**Product**
A small coaxial helicopter drone for reconnaissance. It is fired from a tube or takes off from the ground, and it lands upright.

**Who needs it and why**
- Field teams need a view over the next ridge or roof within a minute.
- They fly it daily and mend it themselves, with hand tools and spare parts. Blades and legs break most.

**Must fit**
- Launch tube: 90 mm bore, 480 mm usable length.
- Launch piston: flat head 60 x 40 mm, standing 100 mm above the tube's floor. It pushes on the underside with up to 600 N (30 g).
- Ground station: commands at 868 MHz, video at 5.8 GHz, range 1 km in the open.

**Targets**
- Take-off mass 2.0 kg at most, including 250 g of payload. Payload is carried only from ground take-off.
- Hover for 30 minutes.
- Thrust at least 1.4 times the greatest weight.
- Level landing at 2 m/s without damage.
- View from the horizon to straight down, also with payload.
- Satellite position, and warning of obstacles ahead.
- Battery changed in the field without tools.

**Environment**
- Wind to 10 m/s, light rain, air to 45 °C.

**Volume and cost**
- 100 a year.
- A premium product: mass and quick repair come before price, but spares must stay affordable.

**Maker**
- A small drone builder with a light machine shop.
- It can't lay up or cure composites.
- The volume pays for two small dedicated tools at most.

# The design

## What the tube and the half hour ask

At 2.0 kg the drone weighs 19.6 N, so it needs 27.5 N of thrust. Launch gives 600 N from below. A landing at 2 m/s brings ½ · 2 · 2² = 4 J.

The blades must fold down. Folded up, the upper ones would reach 190 mm above their hinges, and with the piston below the drone would need about 580 mm of tube. Folded down, the body stands 335.5 mm from lugs to cap; on the 100 mm piston that is 435.5 mm. The legs hang 86.5 mm below the lugs, beside the piston's head.

The rotors are about 453 mm across. I expect 260 W in hover, and the 14.4 V, 10 Ah battery holds 144 Wh, or 33 minutes. Hover power rises as the diameter falls, so below about 410 mm even draining the battery would miss the half hour.

## A square body in a round bore

Four blades and four legs share the space round the body. I lay the blades on four flats, 64 mm apart, and the legs in grooves at the corners. The hinge forks and the ends of the blade bolts reach furthest, to about 42.5 mm from the axis, against the bore's 45.

A round body of 64 mm would also pass. But the circuit boards stand round the battery with their outer faces 25.4 mm from the axis, where a round shell leaves 33 mm of width. The square one takes boards 45 mm wide.

The battery has eight 21700 cells in two tiers of four, 42.9 mm square and 146 mm long. Four tiers of two would add about 140 mm, which the tube doesn't have.

## Two rotors on a mast that stands still

Nested shafts with the motors in the body would leave no still place above the rotors for the satellite receiver and radar, unless a third tube ran inside them. So the mast is fixed and hollow, 10 mm outside and 7 inside, in 42CrMo4. Each rotor has its own frameless motor round it, without gears. Six motor leads of 1.75 mm and two sensor cables of 1.3 mm fill 44% of the bore, and no lead has to reach a turning rotor.

The rotor planes stand 35 mm apart: one hub's bearing pair takes 16 mm and one stator seat 19. One nut clamps the inner rings. Lift goes through the mast's collar into the upper bulkhead and the shell.

Each rotor takes an estimated 0.25 N m at 3,900 rpm in hover and 0.42 at 5,000 rpm, where both lift 32 N. The motors are rated at 0.3 and 0.46 N m at peak. At 560 rpm/V, 5,000 rpm needs 8.9 V plus about 1.9 V for the winding; the loaded battery should give over 11 even when nearly empty. The controllers govern speed to 5,200 rpm.

## Steering with one swashplate

Cyclic pitch on both rotors would need links past the lower hub. Only the lower rotor has it; the difference in speed gives yaw. One yoke carries both lower blades and rocks on two pins in 694 bearings, good for 350 N against an estimated 185.

Two servos tilt the swashplate. A horn of 8.5 mm turned 24° moves a link by 3.5 mm, which at 21.2 mm radius is 9.4°. At its rated 0.12 N m a servo pushes with 14 N, or 0.30 N m on the plate. The need depends on air loads and friction, and must be measured. The 24° limit must stay set in the controller, since the yoke would meet the hub further on.

## Blades that open, and must keep apart

At 5,200 rpm an upper blade with its grip, about 14 g at 104 mm, pulls 0.014 · 545² · 0.104 = 430 N. A lower one pulls about 680 N, as it carries a stainless strip of 90 x 10 x 0.8 mm. The strip nearly doubles its inertia, so that full cyclic flaps it less toward the upper rotor.

The pull puts 680 / (2 · 4 · 3) = 28 MPa on the lined hinge bushes, and about 26 MPa on the blade root beside its bolt hole. That is the mean; the hole's edge sees over twice as much. Whether root and bushes last in daily flying isn't shown: it needs a fatigue sum and a spin test before release. Springs lift each blade to 7° above level against machined lands.

The blades are PA6-GF30, injection moulded. Their two hands are the two tools that the volume can carry, and they should make spares cheap.

## Legs as landing springs

Each leg is a pultruded glass-fibre tube, 6 x 4 mm, free over 160 mm. With 42 GPa it gives 3.3 N/mm upright at the foot. Four legs stop 4 J in 26 mm of the 36.5 under the lugs, with 87 N each and 11 N m at the hinge. The tube bends with 560 MPa of its 900. The same tube in 7075 would see about 710 MPa and stay bent.

Glass fibre also passes radio, so two opposite legs hold the aerials. The 150 mm command aerial fits the 178 mm tube. Hard nylon feet slide in a drifting landing.

## The launch path and the tool-free battery

Base, floor bulkhead and camera form a pod on two latches. Pinch them, pull the pod off its blind-mate connector, and draw the battery down by its handle.

Launch force passes from two lugs through four bosses to the floor bulkhead, which meets four ledges in the shell: 600 N on about 77 mm² is 8 MPa. The connector's halves stand 1.5 mm from butting while the pod can rise only 0.8, so the connector takes no launch load.

Payload is strapped to the lugs 15 mm behind the axis; the camera looks out 12 mm ahead of it. Its servo gives 0.02 N m, and 11 g at 5 mm needs 0.0005.

## How 100 a year are made

Covers, holders and feet are sintered PA12, which needs no tooling and takes grooves, ledges and ribs in one piece. So is the cap plate, which would weigh about 30 g more in aluminium: it carries only the cap and its sensors, 15 N at launch. Like the neck fairing it lies on a warm stator seat and draws little heat from it; whether motors and nylon stand that in air of 45 °C is to be tested. Bulkheads, hubs and the body's two rings are milled or turned 6061; yokes, grips, swashplate rings and leg hinges are 7075. The outlines of the lower and upper bulkheads have inside corners of 3.1 mm radius, for a 6 mm cutter. Hinge screws are 420 stainless, hardened and ground. Motors, controllers, servos, bearings, ball links, battery, video transmitter and leg tubes are bought.

## Leads, assembly and repair

The frame is built upward on the lower bulkhead: controllers, upper bulkhead, swashplate, servos, rotors, cap. The boards hang below and are wired in the open. The shell then slides up over the frame, legs are screwed on from outside, battery and pod go in, and the blades come last.

A blade comes off with one bolt and nut, a leg with two screws. The aerial leads unplug at couplers reached through the empty battery bay. The repair kit still needs sixteen sizes of bought screw.

## Check against the brief

The model that follows still lacks the four changes named below. Leg catches, a deeper cut of cyclic and the tests of burst limit and blade life hold up its release, lighter metal and longer legs only its payload flights.

- **Tube:** met, 435.5 of 480 mm long and about 85 of 90 mm across.
- **Launch at 600 N:** the ledges hold, with 8 MPa against about 45 for sintered PA12; the lugs, which bend between their bosses, are to be tested in a press.
- **View within a minute:** not shown; start-up, the blades' opening and the climb must be timed in test launches.
- **Mass and payload:** missed. The budget is 1,770 g empty, about 1,750 for the parts and 20 for the leads, which leaves 230 g of payload. At least 20 g must come off, plus what the other changes weigh: by pockets in the aluminium parts, whose strength must then be worked out again. The lower bulkhead stays whole, as it cools the controllers and the video transmitter.
- **30 minutes:** 33 on paper with the battery drained, and 30 use 90% of it; to be tested.
- **Thrust:** 32 / 19.6 = 1.6 on paper; needs a thrust stand. Full thrust is for bursts, as leads and power board run hot. So the flight board, which reads the battery's voltage and current, allows more than 340 W for 5 s once a minute. Then it eases the motors back to their rated 0.3 N m, which lifts 23.5 N, only 1.2 times the weight; the buyer must say whether 1.4 in bursts is enough. In 5 s, 48 A warm the battery's leads by about 9 K. Whether the power board stands such bursts, and 340 W for longer, must be found by test in air of 45 °C.
- **Landing at 2 m/s:** to be tested; on paper, level feet stop it in 26 of the 36.5 mm. Payload deeper than about 10 mm touches the ground first, which misses the target. Payload never flies from the tube, so it can have longer legs; the buyer must say how deep it is, and the landing must be worked out again, as longer legs bend further. The legs have no lock or damper. A foot that catches can fold its leg and tip the drone with blades turning, so each hinge needs a catch that holds it open until it is folded by hand. Even then the drone can trip over that foot; how much drift it stands must be tested.
- **Wind of 10 m/s:** not yet met. At full cyclic I estimate 17 mm between the rotor tips, less 11 in this wind and 11 more at a body rate of 2 rad/s: with both, the tips would touch. The controller takes 2° off the servos' 24° for each rad/s, which gives back only about 3 mm. A deeper cut must be worked out, and then tested on a tether, before release.
- **View:** met for the lens's axis, 0 to 90°, if the payload stays behind the window, which starts 3 mm ahead of the axis.
- **Position and obstacle warning:** both sensors are fitted in the cap; to be tested with the motors at full thrust, as the nylon cap plate doesn't screen them.
- **Radio at 1 km, and 45 °C:** to be tested.
- **Rain:** seams are sealed, but rotor gaps, leg and latch windows and air inlets stay open; to be tested.
- **Battery without tools:** met.
- **Repair with hand tools:** met for blades and legs.
- **Cost:** not costed; the price of spare blades and legs must be worked out too.

design.py (build123d, millimetres) builds the pieces and their assembly, and ends with product, the parts list, where each made piece names the folder of its shop programs. Its other words: bodies: what moves as one, the first standing still; joins: how the copies of a body hold; joints: a tree, each at 0 in the pose drawn; stops: copies that meet at the end of a range; loops: pins that close a linkage; springs: their two ends; cables: drawn only; order: each copy with the way it comes from, and how far; show: about six seconds of the product at work; yearly: how many are made in a year; spec: the ratings, loads, sizes and flows of such a product; drives: what moves each axis; tools: tool points with their payload; balances: it walks, flies, swims or balances. Part 1 of 4:

FILE: design.py
"""Tube-launched coaxial helicopter drone: two direct-drive rotors on a fixed hollow mast, cyclic pitch on the lower one."""

import math

from build123d import *


# Body
BODY_W, BODY_R, WALL = 64, 10, 1.8  # across flats, corner radius, shell wall
GROOVE, GROOVE_R = 21.5, 2  # the legs' corner grooves: their walls from the axis, root radius
BASE_Z, SEAM_Z, BODY_TOP = 41, 72, 285
LUG_X, LUG_W, LUG_H = 18.5, 4, 4.5
STRAP_SLOT, PAYLOAD_Y = (12, 1.5), -15  # through both lugs: the payload is strapped on clear of the camera's view down
INLET, INLET_Y, INLET_Z, INLET_PITCH = (14, 2.5), -9, 14, 5  # slots in the base's sides, above the payload: the hubs draw cooling air up
DRAIN_D, DRAIN_X = 2.5, 26
STOW_TICK, STOW_TICK_Z = (1, 12, 0.4), 274  # on each face: a blade is turned to it before it is folded
SLIP = 0.2  # between the shell and the plates in it
PLATE_W = BODY_W - 2 * (WALL + SLIP)
GASKET_T, GASKET_GAP = 3, 2.2  # foam, free and squeezed
CORNERS = (45, 135, 225, 315)

# Rotors; heights in a rotor stage count from its plane
LOWER_Z, UPPER_Z = 292, 327
LOWER_TURN, UPPER_TURN = 38, -21
NECK_D, NECK_GAP = 52, 0.6
CAP_D, CAP_BOTTOM, CAP_TOP, CAP_EDGE = 70, 7, 45, 4
HUB_BOTTOM, WEB_UNDER, WEB_TOP, BELL_TOP = -7, 7.7, 9, 21.5
BARREL_D, SKIRT_BORE, BELL_D = 28, 49.6, 48
LOWER_BARREL = (31, 24, 9)  # long between the feathering bearings, narrow where the yoke rocks
ARM_NOTCH_W, ARM_NOTCH_TOP = 15, 5.8
ROTOR_BEARING, FEATHER_BEARING, SWASH_BEARING = (10, 19, 5), (4, 11, 4), (25, 32, 4)  # 6800, 694, 6705
SEAT_PLAY = 0.02  # for retaining compound: warm aluminium would let a pressed bearing go
WAVE_T = 0.6  # wave washer as fitted
VENT_D, VENT_R, VENT_TURNS = 5, 17.5, (68, 90, 112, 248, 270, 292)
MAGNET_D, MAGNET_BORE, MAGNET_H, MAGNET_Z = 46, 41, 10, 11.2
STATOR_D, STATOR_BORE, STATOR_H, STATOR_Z, END_TURN, COIL_R = 40.4, 16, 8, 12.2, 2.4, 11.4
FLANGE_D, FLANGE_UNDER, FLANGE_TOP, NOSE_D, SEAT_SHOULDER = 44, 23.2, 26.2, 12.9, 9.5  # stator seat
SEAT_TOP = UPPER_Z - LOWER_Z + HUB_BOTTOM
FLANGE_SCREW_R, FLANGE_TURNS = 19, (90, 210, 330)
SEAT_VENT_D, SEAT_VENT_R, SEAT_VENT_TURNS = 5, 13.5, range(0, 360, 60)
FAIRING_WALL, FAIRING_FLANGE = 1.3, 1.2

# Mast
MAST_D, MAST_BORE, MAST_COLLAR, MAST_FIT, MAST_PITCH = 10, 7, 13, 0.02, 0.75
MAST_Z, MAST_TOP, MAST_THREAD = 222, 361.5, 7.5
KEY_W, KEY_L, KEY_FLOOR, KEYWAY_TO, SEAT_KEY_Z = 2, 6, 3.9, 5.95, 24.7  # DIN 6885 A 2 x 2 x 6
LEAD_SLOT_W, LEAD_SLOT, EXIT_SLOT, SIGNAL_SLOT, SIGNAL_SLOT_W = 5, (12.5, 24), (236, 250), (232, 247), 3  # the leads' plugs pass them
SPACER_D, SPACER_BORE = 12, 10.1

# Yokes, grips and blades
ARM_T, ARM_W, FORK_W, FORK_GAP, FLARE = 8, 12, 18.4, 14, (26, 29.5)
FOLD_R, FOLD_PIN, CONING = 37.5, 4, 7
HEEL_PLAY = 0.1  # the heel of a grip or a leg stands so far out of its eye, and lies flat on its stop
FLAP_STOP, FLAP_STOP_H, FLAP_STOP_GAP = FOLD_R - ARM_T / 2 - HEEL_PLAY, 1.55, 8.2  # two lands on the fork's floor, one for each heel
FORK_FLOOR = FLAP_STOP - FLAP_STOP_H
YOKE_RING, YOKE_OPENING = (44, 35, 16), (32.4, 26.8, 10)  # length, width, corner radius
UPPER_YOKE_D, YOKE_SCREW_R, YOKE_COUNTERBORE = 43, 17.5, (5.3, 2.5)
FEATHER_SEAT, FEATHER_RELIEF = 11.3, (7, 0.5)
FEATHER_SHANK, FEATHER_THREAD, FEATHER_THREAD_L, FEATHER_TAPPED, FEATHER_HEAD = 5, 6, 7, 8.5, (7.2, 1.5)
EAR_FROM, EAR_TO, EAR_TIP, EAR_T = 3.1, 7, 23.5, 5  # pitch ears
GRIP_W, GRIP_GAP, GRIP_WEB, BOLT_X, BOLT_D = 13.8, 7.8, 3.8, 12.5, 3
BOLT_SINK, BOLT_SEAT_D, NUT_POCKET = 1, 6, (5.6, 7.4, 2.1)  # head and nut are sunk, so that a folded grip clears the launch tube
ROOT_T, ROOT_BACK, ROOT_PLAY = 3, 7, 0.1
GATE_RELIEF, GATE_RELIEF_R = 0.6, 20  # a hollow in the floor of the grip's slot clears the gate's vestige on the root's end
FOLD_BUSH_D, ROOT_BUSH_D = 5.5, 5
EYE_BOND = 0.05  # play of the steel that is bonded in a 7075 eye: a press fit would keep the eye in tension, and crack it in the wet
BLADE_NOSE, BLADE_EDGE, CAMBER = 0.35, 0.85, 0.025  # the leading edge's round, and the thickness left at both edges
ROOT_W = GRIP_W - 2 * BLADE_NOSE
BLADE_ROWS = [  # from the bolt: span, chord, share of it ahead of the bolt, pitch, thickness, how far it has become an aerofoil
    (-ROOT_BACK, ROOT_W, 0.5, 0, ROOT_T, 0), (7.5, ROOT_W, 0.5, 0, ROOT_T, 0), (12.5, 15.5, 0.45, 5, 3, 0.35),
    (18, 19.5, 0.38, 10.5, 2.9, 0.75), (25, 22, 0.35, 13, 2.8, 1), (177.5, 18, 0.38, 10, 2, 1)]
WEIGHT, WEIGHT_R, WEIGHT_FROM_TIP, WEIGHT_PLAY = (90, 10, 0.8), 2, 6, (0.1, 0.25)  # flush in each lower blade's underside; play along and across
COIL_GAP, SPRING_PLAY = 0.05, 0.2  # between a spring's turns, and of its legs in their holes
BLADE_SPRING = dict(wire=0.8, radius=2.9, turns=8, tail=8.5, nose=6.7, swing=CONING, preload=50)
BLADE_SPRING_HOLE = 3.4

# Swashplate and servos
SWASH_Z, LINK_R, SERVO_TURNS, GUIDE_TURN = 274.5, 21.2, (45, 135), 280
BALL_JOINT = (10, 19, 9, 6, 16)  # GE10: bore, outside, widths of the inner and outer ring, sphere
SWASH_D, SWASH_SEAT_Z, SWASH_ARM = 37, -6, (-12, -7)
SWASH_ARM_Z = sum(SWASH_ARM) / 2
SWASH_ARM_W, SWASH_LIP_BORE, SWASH_RELIEF = 6, 17.8, 20.4
GUIDE_POST, GUIDE_SCREW_Y = (5, 9, 11), 2.2
LINK_BALL, LINK_L, LINK_NECK, LINK_FACE, STUD_L = 4.8, 9, 2.7, 2, 10
PITCH_ARM_L, PITCH_ARM_T, PITCH_EYE, PITCH_TAPER, PITCH_LINER = 8, 4, 6.4, 8.5, (3, 4.5)
SERVO = dict(length=23, width=12, height=24, offset=5.5, tab=5, tab_t=1.5, holes=28)
GROMMET, GROMMET_DEPTH = (2, 4.5, 3), 21.5  # where the lead leaves the servo's end
HORN_L, HORN_TOP = 8.5, 4.3
LINK_XY = LINK_R * math.sqrt(0.5)
SERVO_X, SERVO_Y = LINK_XY + HORN_L, LINK_XY - LINK_NECK - HORN_TOP
TAB_Y = SERVO_Y - SERVO["tab"] - SERVO["tab_t"]

# Frame
LOWER_T, BULKHEAD_T, DECK_H, HEAD_ROOM = 5, 6, 24, 21.4  # lower and upper bulkhead; the room for the servos between them, and up to the top ring
POST_D, POST_L, POST_X, POST_Y = 4.6, 26, 14.9, 26
POST_SEAT_D, POST_SEAT = 4.65, 1  # both ends of each post lie in a seat; the one on the upper bulkhead is deeper
DECK_Z = MAST_Z + LOWER_T
UPPER_BULKHEAD_Z = DECK_Z + DECK_H
TOP_RING_Z = UPPER_BULKHEAD_Z + BULKHEAD_T + HEAD_ROOM
DEEP_SEAT = POST_L - POST_SEAT - HEAD_ROOM
SERVO_Z = DECK_Z + DECK_H / 2 + SERVO["offset"]
LINK_SPAN = SWASH_Z + SWASH_ARM_Z - SERVO_Z  # of the servo links and the guide link
TAB_HOLE = (SERVO["holes"] - DECK_H) / 2
POSTS = [(x, y) for x in (POST_X, -POST_X) for y in (POST_Y, -POST_Y)]
TOP_RING_T, TOP_LIP, TOP_OPENING, TOP_GROOVE_Z, TIE_COUNTERBORE = BODY_TOP - TOP_RING_Z, 1.5, 53, 1.8, (6, 3)
RAIN_COLLAR, COLLAR_EDGE, LEAD_IN = (55.4, 1), 0.2, 0.6
CORD, SEAL_W, SEAL_DEPTH = 1.5, 2, 1.2  # O-ring cord, its groove's width, and depth from the sealed wall
MILL_R = 3.1  # inside corners of the plates
FLOOR_Z, FLOOR_T, FLOOR_WEB, FLOOR_LEAD_IN, HANDLE_NOTCH, DOCK_NOTCH = 69, 7, 1.5, 0.5, (20, 10.5), (12, 6.5)
UPPER_EDGE = [((x, s * PLATE_W / 2, BULKHEAD_T / 2), (0, s, 0)) for s in (-1, 1) for x in (-8, 8)]  # shell screws: place, outward
LOWER_EDGE = [((s * PLATE_W / 2, -12, LOWER_T / 2), (s, 0, 0)) for s in (-1, 1)]
EDGE_THREAD = 5.2
BASE_SCREWS, BASE_SCREW_Z = [(x, y) for x in (-13.5, 13.5) for y in (-26, 26)], 3.5
CABLE_X = 7  # notches for the cables to the flight board

# Latches of the camera pod (base, floor bulkhead and camera), which closes the battery's bay; heights from the floor bulkhead's underside
LATCH_W, LATCH_T, LATCH_PLAY, LATCH_SCREWS = 12, 2.5, 0.3, [(y, FLOOR_T / 2) for y in (-3, 3)]
HOOK_Z, HOOK_OUT, BUTTON_H, LATCH_RAMP = 29, 1.7, 5, 5
HOOK_RAKE = 10  # undercut, so that the load draws the hook in
OVER_TRAVEL = 0.8  # the pod rises so far past its hooks, which need 0.3 to snap in, and then meets the shell's ledges
LEDGE, LEDGE_AT = (5, 7, 14), (15.5, 24)  # four take the launch from the floor bulkhead into the shell; the corner nearest the axis
FLOOR_X = PLATE_W / 2 - LATCH_T  # the floor bulkhead's sides: cooling air rises past them

# Legs
HIP_R, HIP_Z, LEG_ANGLE, LEG_D, LEG_BORE, LEG_L = 36.5, 139, 43.5, 6, 4, 178
FOOT_D, FOOT_L, FOOT_EDGE, FOOT_SOLE = 9, 13, 3, 3
FOOT_END = (HIP_Z - FOOT_EDGE - (FOOT_D / 2 - FOOT_EDGE) * math.sin(math.radians(LEG_ANGLE))) / math.cos(math.radians(LEG_ANGLE)) + FOOT_EDGE
LEG_START = FOOT_END - FOOT_SOLE - LEG_L
KNUCKLE_T, KNUCKLE_W, KNUCKLE_GAP, KNUCKLE_WEB, HEEL_L = 7, 10, 4.8, 3.4, 8
SOCKET_D, SOCKET_FROM, SOCKET_TO, BOND = 9, 5.5, 26, 0.05
SOCKET_MOUTH, SOCKET_TAPER = 7.8, 12  # it runs out into the leg, and so doesn't nick its fibres
SOCKET_ROOM = 0.45  # round a folded root, in its groove
BLOCK_W, BLOCK_GAP, BLOCK_BACK, BLOCK_UNDER, BLOCK_H, BLOCK_SCREWS = 14.2, 10.2, 6, 4, 25, (10.5, 17)
LEG_RING_Z, LEG_RING_WALL, LEG_RING_CORNER, LEG_RING_LEAD_IN = HIP_Z - BLOCK_UNDER, 2, 3.8, 1
HIP_PIN = (3, 14)
LEG_SPRING = dict(wire=0.7, radius=2.3, turns=5, tail=5.7, nose=6, swing=LEG_ANGLE - 90, preload=38)
LEG_SPRING_HOLE = 3.1
AERIALS, AERIAL_D, AERIAL_FROM_END = {"Command aerial": (4, 150), "Video aerial": (2, 30)}, 3.9, 3  # the leg that each lies in, clear of the battery, and its length
LEG_LEAD_D, LEG_LEAD_AT, LEG_LEAD_SLANT, LEG_LEAD_L = 2.5, (-0.5, 0.3), 33, 7  # from the floor of the root's socket; an aerial's MHF4 plug, 2 x 1.2, passes it

# Battery and boards
PACK_W, PACK_R, PACK_L, PACK_EDGE = 42.9, 10.8, 146, 1.2  # over its wrap
PACK_BOARD, PACK_BOARD_Z = (3.5, 26, 50), 6  # the protection board lies on one side, under the wrap
PACK_Z = (FLOOR_Z + FLOOR_WEB + MAST_Z - PACK_L) / 2
BAY_W, BAY_R, PAD_T, PAD_OPENING = 43.8, 11.25, 4, 28
PACK_GUIDE, PACK_GUIDE_Z, PACK_GUIDE_FLARE, RACK_FLARE = (15.5, 22), 78, (3.2, 10), (1.5, 4)  # the shell's guides for the battery: from, to; each mouth: wider by, over
RACK_W, RACK_L, RACK_RIM, RACK_EAR_T, RACK_SCREWS = 45.8, 60.5, 1, 2.5, [(-25.3, -25.3), (25.3, -25.3), (0, 26.8)]
BOARD_W, BOARD_T, BOARD_Z, BOARD_HOLE_X, BOARD_R = 45, 1.2, 191, 19.3, 2
LONG_BOARD, SHORT_BOARD = (51, 22), (42, 17.5)  # length, holes from the middle
GNSS_HOLE, DAMPER_HOLE, DAMPER_LIP, PILOT = 2.4, 3.2, 0.7, 1.7
BOARD_BOSS, BOARD_PILOT = (5.2, 0.6), 4.2  # the pilots are blind, so that no screw reaches the cells
# Mouths of the sockets, and solder pads, in each board's x and y; harness and servos have latched Pico-Lock plugs, the cap's sensors JST SUR, the rest JST SH
HARNESS_Y, HARNESS_WAYS, HARNESS_PITCH = 6.4, 11, 1.5
RADIO_Y, RADIO_WAYS, RADIO_PITCH = -10.9, 8, 1
POWER_SOCKETS = {"harness": (BOARD_W / 2, HARNESS_Y), "video": (-BOARD_W / 2, 8), "switch": (-BOARD_W / 2, -0.5)}
FLIGHT_SOCKETS = {"harness": (-BOARD_W / 2, HARNESS_Y), "radio": (-BOARD_W / 2, RADIO_Y), "servo 1": (-10.3, LONG_BOARD[0] / 2), "servo 2": (10.3, LONG_BOARD[0] / 2),
                  "receiver": (-4, 12.5), "radar": (4, 12.5), "compass": (-3, -LONG_BOARD[0] / 2), "tilt": (4.5, -LONG_BOARD[0] / 2), "USB": (-11.4, -LONG_BOARD[0] / 2)}
RADIO_SOCKETS = {"flight": (4, RADIO_Y), "aerial": (-11, -10)}
BATTERY_PADS, ESC_PADS, SIGNAL_PADS = [(-8, -22), (8, -22)], [(x, 19.3) for x in (-11.4, -5.2, 5.2, 11.4)], [(-1.2, 23.3), (1.2, 23.3)]
COUPLER, COUPLER_Y, COUPLER_Z, COUPLER_PITCH = (2.5, 9, 6), -5, 119, 5  # on the shell's wall, reached through the empty bay: an aerial's lead meets its board's
ESC, ESC_X, ESC_Y, ESC_CAPACITOR, THERMAL_PAD = (12, 23, 3), 6.3, -18.3, (8, 16), (12, 16, 0.5)
GAP_PAD, GAP_PAD_FITTED, GAP_PAD_Y = (12, 16, 1.5), 1.1, -15  # under each controller
CLAMP_W, CLAMP_Y, CLAMP_H, CLAMP_SCREWS = 34.4, (-25.8, -8), 8, [(x, GAP_PAD_Y) for x in (-14.9, 14.9)]
BULLET, BULLET_SLEEVE, BULLET_SOCKET, BULLET_Y, BULLET_PITCH = (2, 4), (2.6, 3.5), (3.2, 2), -9.5, 3.6  # 2 mm plugs on the motors' leads
VIDEO_CAN, HEAT_STRAP_T, HEAT_STRAP_W = (30, 30, 3.1), 1, 20
PLUG, PLUG_Z, PLUG_PITCH, PLUG_CUP = (16, 8, 16), 112, 7.2, (4.5, 4)  # each half of an XT60; where their shoulders meet; its contacts; their solder cups
PLUG_NOSE, PLUG_PIN, PLUG_KEY = (13.8, 6, 7.7), (3.5, 7), 2.5  # the socket's nose goes into the plug's shroud, so that the pair is 24.3 long; the corners that key it
SOCKET_L = PLUG[2] - PLUG_NOSE[2]
DOCK, DOCK_NOSE, DOCK_SPARE = (16, 6.8, 16), (13, 4, 6), 1.5  # the pod's connector; its halves stand further apart than the pod can rise, and take no load
DOCK_Z = FLOOR_Z + FLOOR_WEB + DOCK[2]
HOLDER_W, HOLDER_T, HOLDER_ROOF, HOLDER_SLOT, HOLDER_SCREW = 30, PLUG[1] + 2 * SLIP, 2.5, (13.2, 5.8), (11.6, 8)
PLUG_HORN, DOCK_HORN, HORN_FUNNEL = 13, 10, (2, 4)  # they line the other half up before its nose goes in; their mouth: wider by, over
HANDLE_W, HANDLE_T, HANDLE_L, HANDLE_CHEEK, FINGER_D = 19, 1.8, 60, (8.3, 16), 14  # lengths down from the socket's shoulder
USB, USB_MOUTH, USB_X, USB_Z, USB_WALL = (5, 11, 7), (2.56, 8.34, 6.2), 11, 115, 1.3  # USB-C service socket, upright on the dock's holder
USB_WINDOW = (7.2, 13)  # in the shell, for a USB-C plug's grip of 6.5 x 12.35; the holder closes it behind
INLINE, INLINE_PLUG, INLINE_Y, INLINE_Z = (6.8, 4, 8), (5.6, 3.2, 3.5), -11, 118  # the main switch's 1.25 mm connector on the shell's wall, reached through the empty bay
LAMP, LAMP_D = (13, 12.5), 5  # on the flight board; its window

# Cap
CAP_PLATE_T, CAP_PLATE_BORE, CAP_LIP, CAP_SCREW_Z, CAP_SEAL_Z, CAP_TURNS = 2.7, 19, 1.2, 23.5, 29, (90, 210, 330)
CAP_SPIGOT = CAP_D / 2 - WALL - 0.15
CAP_CUP_R, CAP_BAND_R, CAP_PILOT = 31.8, 29, 1  # inside the cap plate: its wall, and the band that takes the screws' inserts
AIRWAY_W, AIRWAY_H, AIRWAY_R = 8, 1.5, (14.5, 23)  # over each of the stator seat's vents, out past its flange
TRAY_Z, TRAY_T, TRAY_BOSS, TRAY_POST, GNSS_HOLES = UPPER_Z + FLANGE_TOP + CAP_PLATE_T, 1.5, 2.3, 8.4, 30.5
RADAR, RADAR_Y = (20, 2.5, 12), 25
SH_SOCKET, RECEIVER_SOCKET_Y = (6, 4.3, 2.9), -10  # JST SH, 4-way

# Camera, compass and switch
CAMERA_Y, CAMERA_Z, CAMERA_W, CAMERA_BACK, CRADLE_WALL, CAMERA_PLAY = 12, 55, 19, 9, 1.5, 0.15
TILT_SERVO = dict(length=20, width=8.5, height=15.5, offset=5.7, tab=3.4, tab_t=1, holes=24.8)
TILT_X, SPLINE_D, SPLINE_L, TILT_HORN = 14.3, 4, 2.8, (8, 4.4, 2.5)
BRACKET_T, BRACKET_BOSS, BRACKET_SCREWS = 2.5, 5.6, [(24.7, 10.5), (24.7, 16.5)]
PANE_W, PANE_T, PANE_R, PANE_FROM, PANE_TOP = 18, 1, 10, 3, 23
COMPASS, COMPASS_KEY, COMPASS_AT, COMPASS_WALL = (10, 12, 4), 3, (-21, 10), (1.2, 3)  # on the base's floor, far from motors, tilt servo and battery leads; one corner is cut
SWITCH_Y, SWITCH_Z, SWITCH_HOLES, SWITCH_BODY, SWITCH_WELL = -12.2, 91, 15, (6, 11, 5), (9, 22, 2.5)  # sunk in the shell's side, above any payload

COARSE = {2: 0.4, 2.5: 0.45, 3: 0.5, 4: 0.7, 6: 1}  # ISO metric pitches
CLEAR = {2: 2.4, 2.5: 2.9, 3: 3.4}
UP, DOWN = (Align.CENTER, Align.CENTER, Align.MIN), (Align.CENTER, Align.CENTER, Align.MAX)
OUT = (Align.MIN, Align.CENTER, Align.MIN)


def polar(r, turn, z=0):
    return (r * math.cos(math.radians(turn)), r * math.sin(math.radians(turn)), z)


def facing(at, outward):
    """The place of a screw or hole whose head looks outward."""
    return Plane(at, z_dir=outward).location


def broken(corners):
    """A closed outline; a corner with a third number is chamfered by it."""
    points = []
    for k, c in enumerate(corners):
        for n in (corners[k - 1], corners[(k + 1) % len(corners)]) if len(c) > 2 else ():
            f = c[2] / math.dist(c[:2], n[:2])
            points.append((c[0] + (n[0] - c[0]) * f, c[1] + (n[1] - c[1]) * f))
        points += [c] * (len(c) == 2)
    return points


def section(corners):
    """The half section (radius, height) of a turned piece."""
    with BuildSketch(Plane.XZ) as half:
        Polygon(*broken(corners), align=None)
    return half.sketch


def sleeve(bore, outside, length, edge=0.2):
    return [(bore / 2, 0, edge), (outside / 2, 0, edge), (outside / 2, length, edge), (bore / 2, length, edge)]


def tap_drill(d):
    return round(d - COARSE[d], 2)


def pilot_depth(d, depth):
    return round(depth + 3 * COARSE[d], 1)


def tapped(d, depth, blind=True):
    """A tapped hole down from each of the present locations."""
    Cylinder(d / 2, depth, align=DOWN, mode=Mode.SUBTRACT)
    if blind:
        Cylinder(tap_drill(d) / 2, pilot_depth(d, depth), align=DOWN, mode=Mode.SUBTRACT)


def countersunk(d, depth):
    """Seat of an ISO 10642 screw down from each of the present locations."""
    CounterSinkHole(CLEAR[d] / 2 - 0.1, 1.12 * d, depth, 90)


def outline(inset=0, grooved=False):
    """The body's section, or one that lies inside it."""
    with BuildSketch() as plan:
        if grooved:
            Rectangle(BODY_W - 2 * inset, 2 * (GROOVE - inset))
            Rectangle(2 * (GROOVE - inset), BODY_W - 2 * inset)
            fillet(plan.vertices().sort_by_distance((0, 0))[:4], GROOVE_R + inset)
            fillet([v for v in plan.vertices() if max(abs(v.X), abs(v.Y)) > BODY_W / 2 - inset - 0.01], 1)
        else:
            RectangleRounded(BODY_W - 2 * inset, BODY_W - 2 * inset, BODY_R - inset)
    return plan.sketch


def lifted(sketch, z):
    return Pos(0, 0, z) * sketch


def battery_way(mouth, top, flare, rise):
    """The battery's bay, up from a flared mouth."""
    with BuildPart() as way:
        for z, more in ((mouth, flare), (mouth + rise, 0), (top, 0)):
            with BuildSketch(Plane.XY.offset(z)):
                RectangleRounded(BAY_W + 2 * more, BAY_W + 2 * more, BAY_R + more)
        loft(ruled=True)
    return way.part


# ---------------------------------------------------------------- covers

PLUG_Y, DOCK_Y = WALL - BODY_W / 2 + HOLDER_T / 2, (PLATE_W - DOCK[1]) / 2
HOLDERS = [Pos(0, PLUG_Y, PLUG_Z), Rot(0, 0, 180) * Pos(0, PLUG_Y, DOCK_Z + DOCK_SPARE)]  # for the battery, and for the pod
USB_PORT = Plane((USB_X, BODY_W / 2 - WALL, USB_Z), x_dir=(1, 0, 0), z_dir=(0, 1, 0)).location  # the socket's face
SHELL_SCREWS = [facing(Vector(at) + Vector(way) * (WALL + SLIP) + Vector(0, 0, z), way)
                for z, holes in ((UPPER_BULKHEAD_Z, UPPER_EDGE), (MAST_Z, LOWER_EDGE)) for at, way in holes]
SHELL_SCREWS += [holder * facing((s * HOLDER_SCREW[0], -HOLDER_T / 2 - WALL, HOLDER_SCREW[1]), (0, -1, 0)) for holder in HOLDERS for s in (1, -1)]
LAMP_WINDOW = facing((-LAMP[0], BODY_W / 2, BOARD_Z + LAMP[1]), (0, 1, 0))
SWITCH = Plane((SWITCH_WELL[2] - BODY_W / 2, SWITCH_Y, SWITCH_Z), x_dir=(0, -1, 0), z_dir=(-1, 0, 0)).location  # the floor of its well
LATCHES = [Rot(0, 0, turn) * Pos(PLATE_W / 2, 0, FLOOR_Z) for turn in (0, 180)]


def hook_face(out):
    """A point of the face on which a latch hangs."""
    return out, HOOK_Z - out * math.tan(math.radians(HOOK_RAKE))


def make_shell():
    shelf, top, seam = LEG_RING_Z - SEAM_Z, BODY_TOP - TOP_LIP - SEAM_Z, Pos(0, 0, -SEAM_Z)
    knuckle_room = math.hypot(SOCKET_FROM, KNUCKLE_T / 2) - BLOCK_UNDER + 1
    with BuildPart() as guides:  # they cradle the battery's corners up to the leg ring
        with BuildSketch(Plane.XY.offset(PACK_GUIDE_Z - SEAM_Z)), GridLocations(sum(PACK_GUIDE), sum(PACK_GUIDE), 2, 2):
            Rectangle(PACK_GUIDE[1] - PACK_GUIDE[0], PACK_GUIDE[1] - PACK_GUIDE[0])
        extrude(amount=LEG_RING_Z - PACK_GUIDE_Z)
        add(battery_way(PACK_GUIDE_Z - SEAM_Z, shelf, *PACK_GUIDE_FLARE), mode=Mode.SUBTRACT)
    with BuildSketch(Plane.XZ) as latch_window:
        lintel = HOOK_Z + BUTTON_H + LATCH_RAMP + 1
        Polygon(hook_face(0), hook_face(2 * WALL), (2 * WALL, lintel), (0, lintel), align=None)
    with BuildPart() as shell:
        extrude(outline(grooved=True), shelf - WALL)
        extrude(lifted(outline(), shelf - WALL), top - shelf + WALL)
        chamfer(shell.faces().sort_by(Axis.Z)[-1].edges(), 0.3)
        extrude(outline(WALL, grooved=True), shelf, mode=Mode.SUBTRACT)
        extrude(lifted(outline(WALL), shelf), top - shelf, mode=Mode.SUBTRACT)
        chamfer(shell.faces().sort_by(Axis.Z)[-1].inner_wires()[0].edges(), LEAD_IN)  # for the O-ring
        add(guides.part)
        with Locations((0, 0, FLOOR_Z + FLOOR_T + OVER_TRAVEL - SEAM_Z)), GridLocations(2 * LEDGE_AT[0] + LEDGE[0], 2 * LEDGE_AT[1] + LEDGE[1], 2, 2):
            Box(*LEDGE, align=UP)
        with PolarLocations(HIP_R - BLOCK_BACK, 4, CORNERS[0]):
            with Locations((0, 0, shelf)):  # windows for the leg blocks
                Box(15, BLOCK_W + 2 * SLIP, BLOCK_H + SLIP, align=OUT, mode=Mode.SUBTRACT)
            with Locations((BLOCK_BACK - SOCKET_D / 2 - SLIP, 0, shelf - knuckle_room)):  # the leg folds through the shelf, 1 mm clear of its knuckle's corner
                Box(15, BLOCK_GAP + 2 * SLIP, knuckle_room, align=OUT, mode=Mode.SUBTRACT)
            with Locations((BLOCK_BACK, 0, shelf)):
                Cylinder(SOCKET_D / 2 + SOCKET_ROOM, SOCKET_TO - BLOCK_UNDER + 1, align=DOWN, mode=Mode.SUBTRACT)
        for latch in LATCHES:
            extrude(seam * latch * latch_window.sketch, LATCH_W / 2 + LATCH_PLAY, both=True, mode=Mode.SUBTRACT)
        with Locations(seam * SWITCH):
            with Locations((0, 0, -WALL)):
                Box(SWITCH_WELL[0] + 2, SWITCH_WELL[1] + 2, SWITCH_WELL[2] + WALL, align=UP)
            Box(*SWITCH_WELL, align=UP, mode=Mode.SUBTRACT)
            Box(3.6, 7, WALL, align=DOWN, mode=Mode.SUBTRACT)
            with GridLocations(0, SWITCH_HOLES, 1, 2):
                countersunk(2, WALL)
        with PolarLocations(BODY_W / 2, 4), Locations(Plane((0, 0, STOW_TICK_Z - SEAM_Z), x_dir=(0, 1, 0), z_dir=(1, 0, 0))):
            Box(*STOW_TICK, align=DOWN, mode=Mode.SUBTRACT)
        with BuildSketch(seam * USB_PORT):
            RectangleRounded(*USB_WINDOW, 2)
        extrude(amount=WALL, mode=Mode.SUBTRACT)
        with Locations(seam * LAMP_WINDOW):
            CounterBoreHole(LAMP_D / 2 - 0.6, LAMP_D / 2 + 0.2, PANE_T, WALL)
        with Locations(*[seam * place for place in SHELL_SCREWS]):
            countersunk(2, WALL)
    return shell.part


def make_latch():
    """A leaf with a hook that is also its button; both are pinched in, with 7 N each, to pull the pod off"""
    button, tip = HOOK_Z + BUTTON_H, HOOK_Z + BUTTON_H + LATCH_RAMP
    with BuildPart() as latch:
        with BuildSketch(Plane.XZ):
            Polygon((-LATCH_T, LATCH_PLAY), (0, LATCH_PLAY), hook_face(0), hook_face(HOOK_OUT), (HOOK_OUT, button), (-0.4, tip), (-1.6, tip), (-LATCH_T, button), align=None)
        extrude(amount=LATCH_W / 2, both=True)
        with Locations(*[facing((0, y, z), (1, 0, 0)) for y, z in LATCH_SCREWS]):
            countersunk(2, LATCH_T)
    return latch.part


def pane_profile(inset, start, top):
    """What lies inside the camera window's face, across the base"""
    with BuildSketch(Plane.YZ) as side:
        with Locations((start, inset)):
            Rectangle(BODY_W / 2 - inset - start, top - inset, align=Align.MIN)
        fillet(side.vertices().group_by(Axis.X)[-1].sort_by(Axis.Y)[0], PANE_R + PANE_T - inset)
    return side.sketch


def compass_outline(more=0):
    w, l = COMPASS[0] / 2 + more, COMPASS[1] / 2 + more
    with BuildSketch() as plan:
        Polygon(*broken([(w, l), (-w, l), (-w, -l, COMPASS_KEY), (w, -l)]), align=None)
    return plan.sketch


def make_base():
    """The launcher's piston pushes on its lugs; its four bosses take that up to the floor bulkhead."""
    height, frame = SEAM_Z - GASKET_GAP - BASE_Z, PANE_T + WALL
    with BuildPart() as surround:  # the window's frame and rebate
        with Locations((0, PANE_FROM - 2, 0)):
            Box(PANE_W + 4, BODY_W / 2 - PANE_FROM + 2, PANE_TOP + 2, align=(Align.CENTER, Align.MIN, Align.MIN))
        extrude(pane_profile(frame, PANE_FROM - 3, PANE_TOP + 3), PANE_W, both=True, mode=Mode.SUBTRACT)
    with BuildPart() as rebate:
        with Locations((0, PANE_FROM - 0.1, 0)):
            Box(PANE_W + 0.2, BODY_W / 2, PANE_TOP + 0.1, align=(Align.CENTER, Align.MIN, Align.MIN))
        extrude(pane_profile(PANE_T, PANE_FROM - 1, PANE_TOP + 1), PANE_W, both=True, mode=Mode.SUBTRACT)
        with Locations((0, PANE_FROM + 1.5, 0)):
            Box(PANE_W - 3, BODY_W / 2, PANE_TOP - 1.5, align=(Align.CENTER, Align.MIN, Align.MIN))
    with BuildPart() as base:
        extrude(outline(grooved=True), height)
        extrude(lifted(outline(WALL, grooved=True), WALL), height, mode=Mode.SUBTRACT)
        with GridLocations(2 * LUG_X, 0, 2, 1):
            Box(LUG_W, BODY_W, LUG_H, align=DOWN)
        fillet(base.edges().filter_by(Axis.Y).group_by(Axis.Z)[0], 1.8)
        with Locations((0, PAYLOAD_Y, 0)):
            Box(BODY_W, *STRAP_SLOT, align=DOWN, mode=Mode.SUBTRACT)
        with BuildSketch(Plane.YZ), Locations((INLET_Y, INLET_Z)), GridLocations(INLET_PITCH, 0, 4, 1):
            SlotOverall(*INLET, 90)
        extrude(amount=BODY_W, both=True, mode=Mode.SUBTRACT)
        with GridLocations(2 * DRAIN_X, 0, 2, 1):
            Cylinder(DRAIN_D / 2, WALL, align=UP, mode=Mode.SUBTRACT)
        with BuildSketch(Plane.XY.offset(WALL)), Locations(COMPASS_AT):  # the compass fits its seat one way only
            add(compass_outline(SLIP / 2 + COMPASS_WALL[0]))
            add(compass_outline(SLIP / 2), mode=Mode.SUBTRACT)
        extrude(amount=COMPASS_WALL[1])
        add(surround.part)
        add(rebate.part, mode=Mode.SUBTRACT)
        with Locations(*BASE_SCREWS):
            Cylinder(3.4, FLOOR_Z - BASE_Z, align=UP)
            Cylinder(CLEAR[2.5] / 2, height, align=UP, mode=Mode.SUBTRACT)
            Cylinder(2.45, BASE_SCREW_Z, align=UP, mode=Mode.SUBTRACT)
    return base.part


def make_window():
    with BuildPart() as window:
        extrude(pane_profile(0, PANE_FROM, PANE_TOP), PANE_W / 2, both=True)
        extrude(pane_profile(PANE_T, PANE_FROM, PANE_TOP), PANE_W / 2, both=True, mode=Mode.SUBTRACT)
    return window.part


def make_lamp_window():
    """Flush in the shell, over the status lamp"""
    with BuildPart() as window:
        Cylinder(LAMP_D / 2, PANE_T, align=UP)
    return window.part


def make_gasket():
    """Between shell and base. Like both O-rings it keeps rain out of a seam; rotor gaps, leg windows and inlets stay open"""
    with BuildPart() as gasket:
        extrude(outline(grooved=True), GASKET_T)
        extrude(outline(WALL, grooved=True), GASKET_T, mode=Mode.SUBTRACT)
    return gasket.part


def make_neck_fairing():
    r, top = NECK_D / 2, FLANGE_TOP + FAIRING_FLANGE
    inner, pilot, bottom = r - FAIRING_WALL, FLANGE_D / 2 + 0.15, WEB_TOP + NECK_GAP
    with BuildPart() as fairing:
        revolve(section([(inner, bottom), (r, bottom), (r, top, 0.3), (16, top), (16, FLANGE_TOP), (pilot, FLANGE_TOP),
                         (pilot, FLANGE_UNDER + 0.8, 0.5), (inner, FLANGE_UNDER + 0.8)]), Axis.Z)
        with Locations(*[polar(FLANGE_SCREW_R, t, top) for t in FLANGE_TURNS]):
            Hole(CLEAR[2.5] / 2, FAIRING_FLANGE)
    return fairing.part


def make_cap():
    bottom = CAP_BOTTOM + CAP_LIP
    with BuildPart() as cap:
        with Locations((0, 0, bottom)):
            Cylinder(CAP_D / 2, CAP_TOP - bottom, align=UP)
        fillet(cap.faces().sort_by(Axis.Z)[-1].edges(), CAP_EDGE)
        offset(amount=-WALL, openings=cap.faces().sort_by(Axis.Z)[0])
        chamfer(cap.faces().sort_by(Axis.Z)[0].inner_wires()[0].edges(), 0.5)
        with Locations(*[facing(polar(CAP_D / 2, t, CAP_SCREW_Z), polar(1, t)) for t in CAP_TURNS]):
            countersunk(2, WALL + 0.2)
    return cap.part


CAP_SEAL_R, CAP_PLATE_TOP = CAP_D / 2 - WALL - SEAL_DEPTH, CAP_SEAL_Z + 2.5
CAP_BAND_Z, CAP_ROOF = CAP_SCREW_Z - 3, FLANGE_TOP - CAP_PILOT
CAP_PLATE_SECTION = [
    (CAP_CUP_R, CAP_BOTTOM, 0.3), (CAP_D / 2, CAP_BOTTOM, 0.3), (CAP_D / 2, CAP_BOTTOM + CAP_LIP), (CAP_SPIGOT, CAP_BOTTOM + CAP_LIP),
    (CAP_SPIGOT, CAP_SEAL_Z - SEAL_W / 2), (CAP_SEAL_R, CAP_SEAL_Z - SEAL_W / 2), (CAP_SEAL_R, CAP_SEAL_Z + SEAL_W / 2), (CAP_SPIGOT, CAP_SEAL_Z + SEAL_W / 2),
    (CAP_SPIGOT, CAP_PLATE_TOP, 0.5), (30.2, CAP_PLATE_TOP, 0.3), (30.2, FLANGE_TOP + CAP_PLATE_T), (CAP_PLATE_BORE / 2, FLANGE_TOP + CAP_PLATE_T),
    (CAP_PLATE_BORE / 2, FLANGE_TOP), (FLANGE_D / 2 + 0.05, FLANGE_TOP), (FLANGE_D / 2 + 0.05, CAP_ROOF, 0.3), (CAP_BAND_R, CAP_ROOF),
    (CAP_BAND_R, CAP_BAND_Z), (CAP_CUP_R, CAP_BAND_Z)]


def make_cap_plate():
    """A cup over the upper motor that carries the cap. It is open below: air from the hub's vents passes the winding, and leaves along its wall"""
    with BuildPart() as plate:
        revolve(section(CAP_PLATE_SECTION), Axis.Z)
        with BuildSketch(Plane.XY.offset(CAP_ROOF)), PolarLocations(sum(AIRWAY_R) / 2, len(SEAT_VENT_TURNS)):
            SlotCenterToCenter(AIRWAY_R[1] - AIRWAY_R[0], AIRWAY_W)
        extrude(amount=CAP_PILOT + AIRWAY_H, mode=Mode.SUBTRACT)
        with Locations(*[polar(FLANGE_SCREW_R, t, FLANGE_TOP + CAP_PLATE_T) for t in FLANGE_TURNS]):
            Hole(CLEAR[2.5] / 2, CAP_PLATE_T)
        with Locations(*[facing(polar(CAP_SPIGOT, t, CAP_SCREW_Z), polar(1, t)) for t in CAP_TURNS]):
            Hole(1.5, CAP_SPIGOT - CAP_BAND_R + 0.2)  # for M2 heat-set inserts
    return plate.part


def make_sensor_tray():
    """Carries the satellite receiver and the radar"""
    with BuildPart() as tray:
        revolve(section([(11, 0), (29.9, 0, 0.5), (29.9, TRAY_T), (11, TRAY_T)]), Axis.Z)
        with GridLocations(GNSS_HOLES, GNSS_HOLES, 2, 2):
            Cylinder(2.6, TRAY_POST, align=UP)
            with Locations((0, 0, TRAY_POST)):
                Hole(PILOT / 2, TRAY_POST)
        with Locations((0, RADAR_Y - 1, 0)):
            Box(RADAR[0], 2, TRAY_T + RADAR[2] - 3, align=UP)
            with Locations((0, 0, TRAY_T + 3)):  # for the radar's socket
                Box(SH_SOCKET[0] + 1, 2, RADAR[2], align=UP, mode=Mode.SUBTRACT)
        with Locations(*[polar(FLANGE_SCREW_R, t, TRAY_BOSS) for t in FLANGE_TURNS]):
            Cylinder(3, TRAY_BOSS, align=DOWN)
            Hole(CLEAR[2.5] / 2, TRAY_BOSS)
    return tray.part


# ---------------------------------------------------------------- frame

MAST_KEYS = [UPPER_BULKHEAD_Z + BULKHEAD_T / 2, LOWER_Z + SEAT_KEY_Z, UPPER_Z + SEAT_KEY_Z]
MAST_LEAD_SLOTS = [EXIT_SLOT, *[(z + LEAD_SLOT[0], z + LEAD_SLOT[1]) for z in (LOWER_Z, UPPER_Z)]]
MAST_L, JOURNAL = MAST_TOP - MAST_Z, (MAST_D - MAST_FIT) / 2
MAST_SECTION = [(MAST_BORE / 2, 0), (JOURNAL, 0, 0.5), (JOURNAL, LOWER_T), (MAST_COLLAR / 2, LOWER_T), (MAST_COLLAR / 2, LOWER_T + DECK_H),
                (JOURNAL, LOWER_T + DECK_H), (JOURNAL, MAST_L, 0.6), (MAST_BORE / 2, MAST_L)]


def make_mast():
    """From tempered tube: seats for 6800 bearings, M10 x 0.75 at the top, slots with broken edges for the leads"""
    with BuildPart() as mast:
        revolve(section(MAST_SECTION), Axis.Z)
        with BuildSketch(Plane.XZ):
            for low, high in MAST_LEAD_SLOTS:
                with Locations((0, (low + high) / 2 - MAST_Z)):
                    SlotOverall(high - low, LEAD_SLOT_W, 90)
        extrude(amount=MAST_COLLAR, mode=Mode.SUBTRACT)
        with BuildSketch(Plane.XZ), Locations((0, sum(SIGNAL_SLOT) / 2 - MAST_Z)):
            SlotOverall(SIGNAL_SLOT[1] - SIGNAL_SLOT[0], SIGNAL_SLOT_W, 90)
        extrude(amount=-MAST_COLLAR, mode=Mode.SUBTRACT)
        with BuildSketch(Plane.XZ.offset(-KEY_FLOOR)), Locations(*[(0, z - MAST_Z) for z in MAST_KEYS]):
            SlotOverall(KEY_L, KEY_W, 90)
        extrude(amount=-KEY_W, mode=Mode.SUBTRACT)
    return mast.part


def keyway(bottom, height):
    """For a DIN 6885 key 2 x 2, toward +y."""
    with Locations((0, 0, bottom)):
        Box(KEY_W, KEYWAY_TO, height, align=(Align.CENTER, Align.MIN, Align.MIN), mode=Mode.SUBTRACT)


def bulkhead_outline():
    """The shell's inside, less the bays for servo tabs, horns and links."""
    with BuildSketch() as plan:
        add(outline(WALL + SLIP))
        for s in (1, -1):
            Polygon(*[(s * x, y) for x, y in ((10.5, TAB_Y), (40, TAB_Y), (40, 40), (20.3, 40), (20.3, 20.5), (10.5, 20.5))][::s], align=None, mode=Mode.SUBTRACT)
        fillet([v for v in plan.vertices() if abs(abs(v.X) - 10.5) < 0.01], MILL_R)
    return plan.sketch


def servo_holes(z):
    return [((s * SERVO_X, TAB_Y, z), (0, 1, 0)) for s in (1, -1)]


LOWER_TAPPED = [(Vector(LOWER_EDGE[0][0]) + (HEAT_STRAP_T, 0, 0), LOWER_EDGE[0][1]), LOWER_EDGE[1], *servo_holes(LOWER_T - TAB_HOLE)]
UPPER_TAPPED = UPPER_EDGE + servo_holes(TAB_HOLE)
GUIDE = Rot(0, 0, GUIDE_TURN) * Pos(LINK_R + LINK_NECK, LINK_SPAN, UPPER_BULKHEAD_Z + BULKHEAD_T)

GUIDE_SCREWS = [tuple((GUIDE * Pos(GUIDE_POST[0] / 2, s * GUIDE_SCREW_Y)).position)[:2] for s in (1, -1)]


def make_lower_bulkhead():
    """Foot of the mast, heat sink of the controllers and the video transmitter"""
    with BuildPart() as plate:
        extrude(bulkhead_outline(), LOWER_T)
        with BuildSketch():
            with Locations((0, -PLATE_W / 2)):  # the controllers' supply comes up here
                RectangleRounded(22.4, 13, MILL_R)
            with Locations((0, PLATE_W / 2)), GridLocations(2 * CABLE_X, 0, 2, 1):
                RectangleRounded(8.8, 13, MILL_R)
            with Locations((-PLATE_W / 2, 0)):  # the heat strap lies against this edge
                Rectangle(2 * HEAT_STRAP_T, PLATE_W)
        extrude(amount=LOWER_T, mode=Mode.SUBTRACT)
        with Locations((0, 0, LOWER_T)):
            CounterSinkHole(MAST_D / 2, MAST_D / 2 + 0.5, LOWER_T, 90)
            with Locations(*POSTS):
                Hole(POST_SEAT_D / 2, POST_SEAT)
                tapped(3, LOWER_T, blind=False)
            with Locations(*RACK_SCREWS):
                tapped(2.5, LOWER_T, blind=False)
            with Locations(*CLAMP_SCREWS):
                tapped(2, LOWER_T, blind=False)
        with Locations(*[facing(*hole) for hole in LOWER_TAPPED]):
            tapped(2, EDGE_THREAD)
    return plate.part


def make_upper_bulkhead():
    """Takes the lift from the mast's collar into the shell"""
    with BuildPart() as plate:
        extrude(bulkhead_outline(), BULKHEAD_T)
        with BuildSketch():  # each servo's lead comes up through a notch, and goes down through the window
            with Locations((0, -14)):
                RectangleRounded(26, 11, MILL_R)
            with Locations((0, SERVO_Y - GROMMET_DEPTH)), GridLocations(PLATE_W, 0, 2, 1):
                RectangleRounded(20, 7, MILL_R)
        extrude(amount=BULKHEAD_T, mode=Mode.SUBTRACT)
        with Locations(facing((0, 0, 0), (0, 0, -1))):
            CounterSinkHole(MAST_D / 2, MAST_D / 2 + 0.5, BULKHEAD_T, 90)
        keyway(0, BULKHEAD_T)
        with Locations(*POSTS):
            Cylinder(POST_SEAT_D / 2, POST_SEAT, align=UP, mode=Mode.SUBTRACT)
            with Locations((0, 0, BULKHEAD_T)):
                CounterBoreHole(CLEAR[3] / 2, POST_SEAT_D / 2, DEEP_SEAT, BULKHEAD_T)
        with Locations(*GUIDE_SCREWS):
            Hole(CLEAR[2] / 2)
        with Locations(*[facing(*hole) for hole in UPPER_TAPPED]):
            tapped(2, EDGE_THREAD)
    return plate.part


def make_top_ring():
    """Closes the body round the lower hub."""
    spigot = WALL + 0.15
    with BuildPart() as ring:
        extrude(outline(spigot), TOP_RING_T - TOP_LIP)
        extrude(lifted(outline(), TOP_RING_T - TOP_LIP), TOP_LIP)
        chamfer([*ring.faces().sort_by(Axis.Z)[-1].edges(), *ring.faces().sort_by(Axis.Z)[0].edges()], 0.3)
        extrude(lifted(outline() - outline(WALL + SEAL_DEPTH), TOP_GROOVE_Z - SEAL_W / 2), SEAL_W, dir=(0, 0, 1), mode=Mode.SUBTRACT)  # O-ring
        with Locations((0, 0, TOP_RING_T)):  # overlaps the hub's skirt
            Cylinder(RAIN_COLLAR[0] / 2, RAIN_COLLAR[1], align=UP)
        Hole(TOP_OPENING / 2)
        chamfer(ring.faces().sort_by(Axis.Z)[-1].edges(), COLLAR_EDGE)
        with Locations(*POSTS):
            Cylinder(POST_SEAT_D / 2, POST_SEAT, align=UP, mode=Mode.SUBTRACT)
            with Locations((0, 0, TOP_RING_T + RAIN_COLLAR[1])):
                CounterBoreHole(CLEAR[3] / 2, TIE_COUNTERBORE[0] / 2, TIE_COUNTERBORE[1] + RAIN_COLLAR[1])
    return ring.part


FLOOR_EDGE = [((s * FLOOR_X, s * y, z), (s, 0, 0)) for s in (1, -1) for y, z in LATCH_SCREWS]


def make_floor_bulkhead():
    """Top of the pod: the battery stands in it, the base hangs from it, it hangs on the latches, and at launch it bears on the shell's ledges"""
    with BuildPart() as plate:
        with BuildSketch():
            add(outline(WALL + SLIP, grooved=True))
            Rectangle(2 * FLOOR_X, PLATE_W, mode=Mode.INTERSECT)
        extrude(amount=FLOOR_T)
        with BuildSketch(Plane.XY.offset(FLOOR_WEB)):
            RectangleRounded(BAY_W, BAY_W, BAY_R)
        extrude(amount=FLOOR_T, mode=Mode.SUBTRACT)
        with BuildSketch(Plane.XY.offset(FLOOR_WEB)):  # seat of the dock plug
            Rectangle(DOCK[0] + SLIP, PLATE_W, align=(Align.CENTER, Align.MIN))
        extrude(amount=FLOOR_T, mode=Mode.SUBTRACT)
        with BuildSketch():  # ways for the battery's handle and the dock plug's leads
            for side, (width, depth) in ((-1, HANDLE_NOTCH), (1, DOCK_NOTCH)):
                with Locations((0, side * PLATE_W / 2)):
                    RectangleRounded(width, 2 * depth, 2.1)
        extrude(amount=FLOOR_T, mode=Mode.SUBTRACT)
        chamfer(plate.faces().filter_by(Axis.Z).group_by(Axis.Z)[-1].edges(), FLOOR_LEAD_IN)
        with Locations((0, 0, FLOOR_T)), Locations(*BASE_SCREWS, *BRACKET_SCREWS):
            tapped(2.5, FLOOR_T, blind=False)
        with Locations(*[facing(*hole) for hole in FLOOR_EDGE]):
            tapped(2, FLOOR_X - BAY_W / 2, blind=False)
    return plate.part


POST_SECTION = sleeve(3.1, POST_D, POST_L, 0.15)
LONG_SPACER_SECTION = sleeve(SPACER_BORE, SPACER_D, SWASH_Z - BALL_JOINT[2] / 2 - UPPER_BULKHEAD_Z - BULKHEAD_T)
SHORT_SPACER_SECTION = sleeve(SPACER_BORE, SPACER_D, WEB_TOP - HUB_BOTTOM - 2 * ROTOR_BEARING[2])


def make_post():
    with BuildPart() as post:
        revolve(section(POST_SECTION), Axis.Z)
    return post.part


def make_long_spacer():
    with BuildPart() as spacer:
        revolve(section(LONG_SPACER_SECTION), Axis.Z)
    return spacer.part


def make_short_spacer():
    with BuildPart() as spacer:
        revolve(section(SHORT_SPACER_SECTION), Axis.Z)
    return spacer.part


def make_controller_clamp():
    """Holds both controllers down on their gap pads, along both sides of each capacitor and beside the motor plugs"""
    front, back = CLAMP_Y
    with BuildPart() as clamp:
        with BuildSketch():
            with Locations((0, (front + back) / 2)):
                Rectangle(CLAMP_W, back - front)
            with Locations((0, ESC_Y + ESC[1] / 2 - ESC_CAPACITOR[1] / 2)), GridLocations(2 * ESC_X, 0, 2, 1):
                Rectangle(ESC_CAPACITOR[0] + 2 * SLIP, ESC_CAPACITOR[1] + 2 * SLIP, mode=Mode.SUBTRACT)
            with GridLocations(2 * POST_X, 2 * POST_Y, 2, 2):
                Circle(POST_D / 2 + 2 * SLIP, mode=Mode.SUBTRACT)
            with Locations(*CLAMP_SCREWS):
                Circle(CLEAR[2] / 2, mode=Mode.SUBTRACT)
        extrude(amount=CLAMP_H)
        Box(2 * (ESC_X + SLIP) + ESC[0], PLATE_W, GAP_PAD_FITTED + ESC[2], align=UP, mode=Mode.SUBTRACT)
    return clamp.part


def board_place(turn, stand_off=BOARD_BOSS[1] + DAMPER_LIP):
    """A board on the rack's face that looks toward turn: its y is up, its z outward."""
    return Plane(polar(RACK_W / 2 + stand_off, turn, BOARD_Z), x_dir=polar(1, turn + 90), z_dir=polar(1, turn)).location


def board_holes(size):
    return [(x, y) for x in (-BOARD_HOLE_X, BOARD_HOLE_X) for y in (-size[1], size[1])]


POWER_SIDE, FLIGHT_SIDE, RADIO_SIDE, VIDEO_SIDE = 270, 90, 0, 180
RACK_FACES = {POWER_SIDE: LONG_BOARD, FLIGHT_SIDE: LONG_BOARD, RADIO_SIDE: SHORT_BOARD, VIDEO_SIDE: SHORT_BOARD}


def make_battery_rack():
    """Guides the battery's top, with a board on each face"""
    with BuildPart() as rack:
        with BuildSketch():
            RectangleRounded(RACK_W, RACK_W, 1)
        extrude(amount=-RACK_L)
        with BuildSketch():
            for x, y in RACK_SCREWS:
                with Locations((0.9 * x, 0.9 * y)):
                    SlotCenterToCenter(0.2 * math.hypot(x, y), 6, math.degrees(math.atan2(y, x)))
        extrude(amount=-RACK_EAR_T)
        for z, more in ((0, RACK_FLARE[0]), (RACK_RIM, RACK_FLARE[0]), (RACK_FLARE[1] + RACK_RIM, 0)):  # the wall follows the flared mouth
            with BuildSketch(Plane.XY.offset(z - RACK_L)):
                RectangleRounded(RACK_W + 2 * more, RACK_W + 2 * more, BAY_R + 1 + more)
        loft(ruled=True)
        add(battery_way(-RACK_L, 0, *RACK_FLARE), mode=Mode.SUBTRACT)
        for turn, size in RACK_FACES.items():
            with Locations(Pos(0, 0, -MAST_Z) * board_place(turn, 0)):
                Box(30, 46, 5, align=DOWN, mode=Mode.SUBTRACT)
                with Locations(*board_holes(size)):
                    Cylinder(BOARD_BOSS[0] / 2, BOARD_BOSS[1], align=UP)
                    with Locations((0, 0, BOARD_BOSS[1])):
                        Hole(PILOT / 2, BOARD_PILOT)
        with Locations(*RACK_SCREWS):
            Hole(CLEAR[2.5] / 2, RACK_EAR_T)
    return rack.part


def make_battery_pad():
    """Foam at each end of the battery, squeezed by a third; the pod goes on against both with about 35 N"""
    with BuildPart() as pad:
        with BuildSketch():
            RectangleRounded(BAY_W - 1, BAY_W - 1, BAY_R - 0.5)
            RectangleRounded(PAD_OPENING, PAD_OPENING, 5, mode=Mode.SUBTRACT)
        extrude(amount=PAD_T)
    return pad.part


def make_battery_handle():
    """Bonded to the battery's side: it carries the XT60 socket up into the plug, lets the battery in one way only, and draws it out by its eye"""
    depth, cheeks = HANDLE_CHEEK
    with BuildPart() as handle:
        with BuildSketch(Plane.XZ):
            with Locations((0, HANDLE_W / 2 - HANDLE_L)):
                Circle(HANDLE_W / 2)
                Rectangle(HANDLE_W, HANDLE_L - HANDLE_W / 2 - SOCKET_L, align=(Align.CENTER, Align.MIN))
                Circle(FINGER_D / 2, mode=Mode.SUBTRACT)
            with Locations((0, -cheeks - 4)):  # the leads come out of the battery here
                RectangleRounded(12, 12, 2, mode=Mode.SUBTRACT)
        extrude(amount=HANDLE_T)
        with BuildSketch(Plane.XZ):
            with Locations((0, -cheeks)):
                Rectangle(HANDLE_W, cheeks - 0.5, align=(Align.CENTER, Align.MIN))
                Rectangle(HOLDER_SLOT[0], cheeks, align=(Align.CENTER, Align.MIN), mode=Mode.SUBTRACT)
            Rectangle(PLUG[0] + 2 * SLIP, SOCKET_L, align=(Align.CENTER, Align.MAX), mode=Mode.SUBTRACT)
        extrude(amount=depth)
    return handle.part


def holder(case, guided, horn):
    """Holds a connector to the shell by two screws, so that it is wired in the open and the shell slides over it; its horns lead the other half in."""
    funnel, rise = HORN_FUNNEL
    with BuildPart() as part:
        with Locations((0, 0, -horn)):
            Box(HOLDER_W, HOLDER_T, horn + case[2] + HOLDER_ROOF, align=UP)
        with BuildSketch(Plane.XZ):
            side = [(guided / 2 + SLIP + funnel, -horn), (guided / 2 + SLIP, rise - horn), (guided / 2 + SLIP, 0)]
            Polygon(*side, *[(-x, z) for x, z in side[::-1]], align=None)
        extrude(amount=HOLDER_T, both=True, mode=Mode.SUBTRACT)
        with Locations((0, -HOLDER_T / 2, 0)):
            Box(case[0] + 2 * SLIP, case[1] + 2 * SLIP, case[2], align=(Align.CENTER, Align.MIN, Align.MIN), mode=Mode.SUBTRACT)
        with BuildSketch(Plane.XY.offset(case[2])):  # for the solder cups in their sleeves
            SlotOverall(*HOLDER_SLOT)
        extrude(amount=HOLDER_ROOF, mode=Mode.SUBTRACT)
        with Locations(*[facing((s * HOLDER_SCREW[0], -HOLDER_T / 2, HOLDER_SCREW[1]), (0, -1, 0)) for s in (1, -1)]):
            Hole(1.5, 5.5)  # for M2 heat-set inserts
    return part.part


def make_plug_holder():
    """For the XT60 plug"""
    return holder(PLUG, HANDLE_W, PLUG_HORN)


def make_dock_holder():
    """For the dock socket, and on a tower beside its leads the USB socket"""
    roof, port = DOCK[2] + HOLDER_ROOF, HOLDERS[1].inverse() * USB_PORT
    top = port.position.Z + USB[1] / 2 + SLIP + USB_WALL
    with BuildPart() as part:
        add(holder(DOCK, DOCK[0], DOCK_HORN))
        with Locations((-USB_X, 0, roof)):
            Box(USB[0] + 2 * (SLIP + USB_WALL), HOLDER_T, top - roof, align=UP)
        with Locations(port):
            Box(USB[0] + 2 * SLIP, USB[1] + 2 * SLIP, USB[2], align=DOWN, mode=Mode.SUBTRACT)
        with Locations((-USB_X, -HOLDER_T / 2, top)):  # for its lead
            Box(3, USB[2], 2 * USB_WALL, align=(Align.CENTER, Align.MIN, Align.MAX), mode=Mode.SUBTRACT)
    return part.part


def make_heat_strap():
    """Takes the video transmitter's heat to the lower bulkhead, where a shell screw clamps it"""
    can, top, (x, y, z) = VIDEO_CAN[0] / 2, DECK_Z - BOARD_Z, LOWER_EDGE[0][0]
    with BuildPart() as strap:
        with BuildSketch() as plan:
            Polygon((-can, -can), (can, -can), (can, can), (HEAT_STRAP_W, top - 10), (HEAT_STRAP_W, top), (0, top), (0, top - 10), (-can, can), align=None)
            fillet(plan.vertices(), 1.5)
            with Locations((-y, MAST_Z + z - BOARD_Z)):
                Circle(CLEAR[2] / 2, mode=Mode.SUBTRACT)
        extrude(amount=HEAT_STRAP_T)
    return strap.part


def bare_board(size):
    with BuildPart() as board:
        with BuildSketch():
            RectangleRounded(BOARD_W, size[0], BOARD_R)
            with Locations(*board_holes(size)):
                Circle(DAMPER_HOLE / 2, mode=Mode.SUBTRACT)
        extrude(amount=BOARD_T)
    return board.part


def make_power_board():
    return bare_board(LONG_BOARD)


def make_flight_board():
    return bare_board(LONG_BOARD)


def make_radio_board():
    return bare_board(SHORT_BOARD)


# ---------------------------------------------------------------- rotors

SEAT_R, SHOULDER_R = (ROTOR_BEARING[1] + SEAT_PLAY) / 2, ROTOR_BEARING[1] / 2 - 1
HUB_SECTION = [
    (SEAT_R, HUB_BOTTOM, 0.3), (NECK_D / 2, HUB_BOTTOM, 0.3), (NECK_D / 2, WEB_TOP, 0.3), (BELL_D / 2, WEB_TOP), (BELL_D / 2, BELL_TOP),
    (MAGNET_D / 2 + 0.02, BELL_TOP, 0.3), (MAGNET_D / 2 + 0.02, MAGNET_Z), (MAGNET_D / 2 - 0.8, MAGNET_Z), (MAGNET_D / 2 - 0.8, WEB_TOP),
    (SEAT_R, WEB_TOP, 0.3), (SEAT_R, WEB_TOP - ROTOR_BEARING[2]), (SHOULDER_R, WEB_TOP - ROTOR_BEARING[2]),
    (SHOULDER_R, HUB_BOTTOM + ROTOR_BEARING[2] + WAVE_T), (SEAT_R, HUB_BOTTOM + ROTOR_BEARING[2] + WAVE_T)]


def hub_blank(ceiling, barrel):
    """Motor bell above the web; below it the bearing barrel, and a skirt that fairs the yoke."""
    with BuildPart() as hub:
        revolve(section(HUB_SECTION), Axis.Z)
        with BuildSketch(Plane.XY.offset(HUB_BOTTOM)):
            Circle(SKIRT_BORE / 2)
            add(barrel, mode=Mode.SUBTRACT)
        extrude(amount=ceiling - HUB_BOTTOM, mode=Mode.SUBTRACT)
        with PolarLocations(BARREL_D / 2 + 5, 2), Locations((0, 0, HUB_BOTTOM)):
            Box(10, ARM_NOTCH_W, min(ARM_NOTCH_TOP, ceiling) - HUB_BOTTOM, align=OUT, mode=Mode.SUBTRACT)
        with Locations(*[polar(VENT_R, t, WEB_TOP) for t in VENT_TURNS]):
            Hole(VENT_D / 2)
    return hub.part
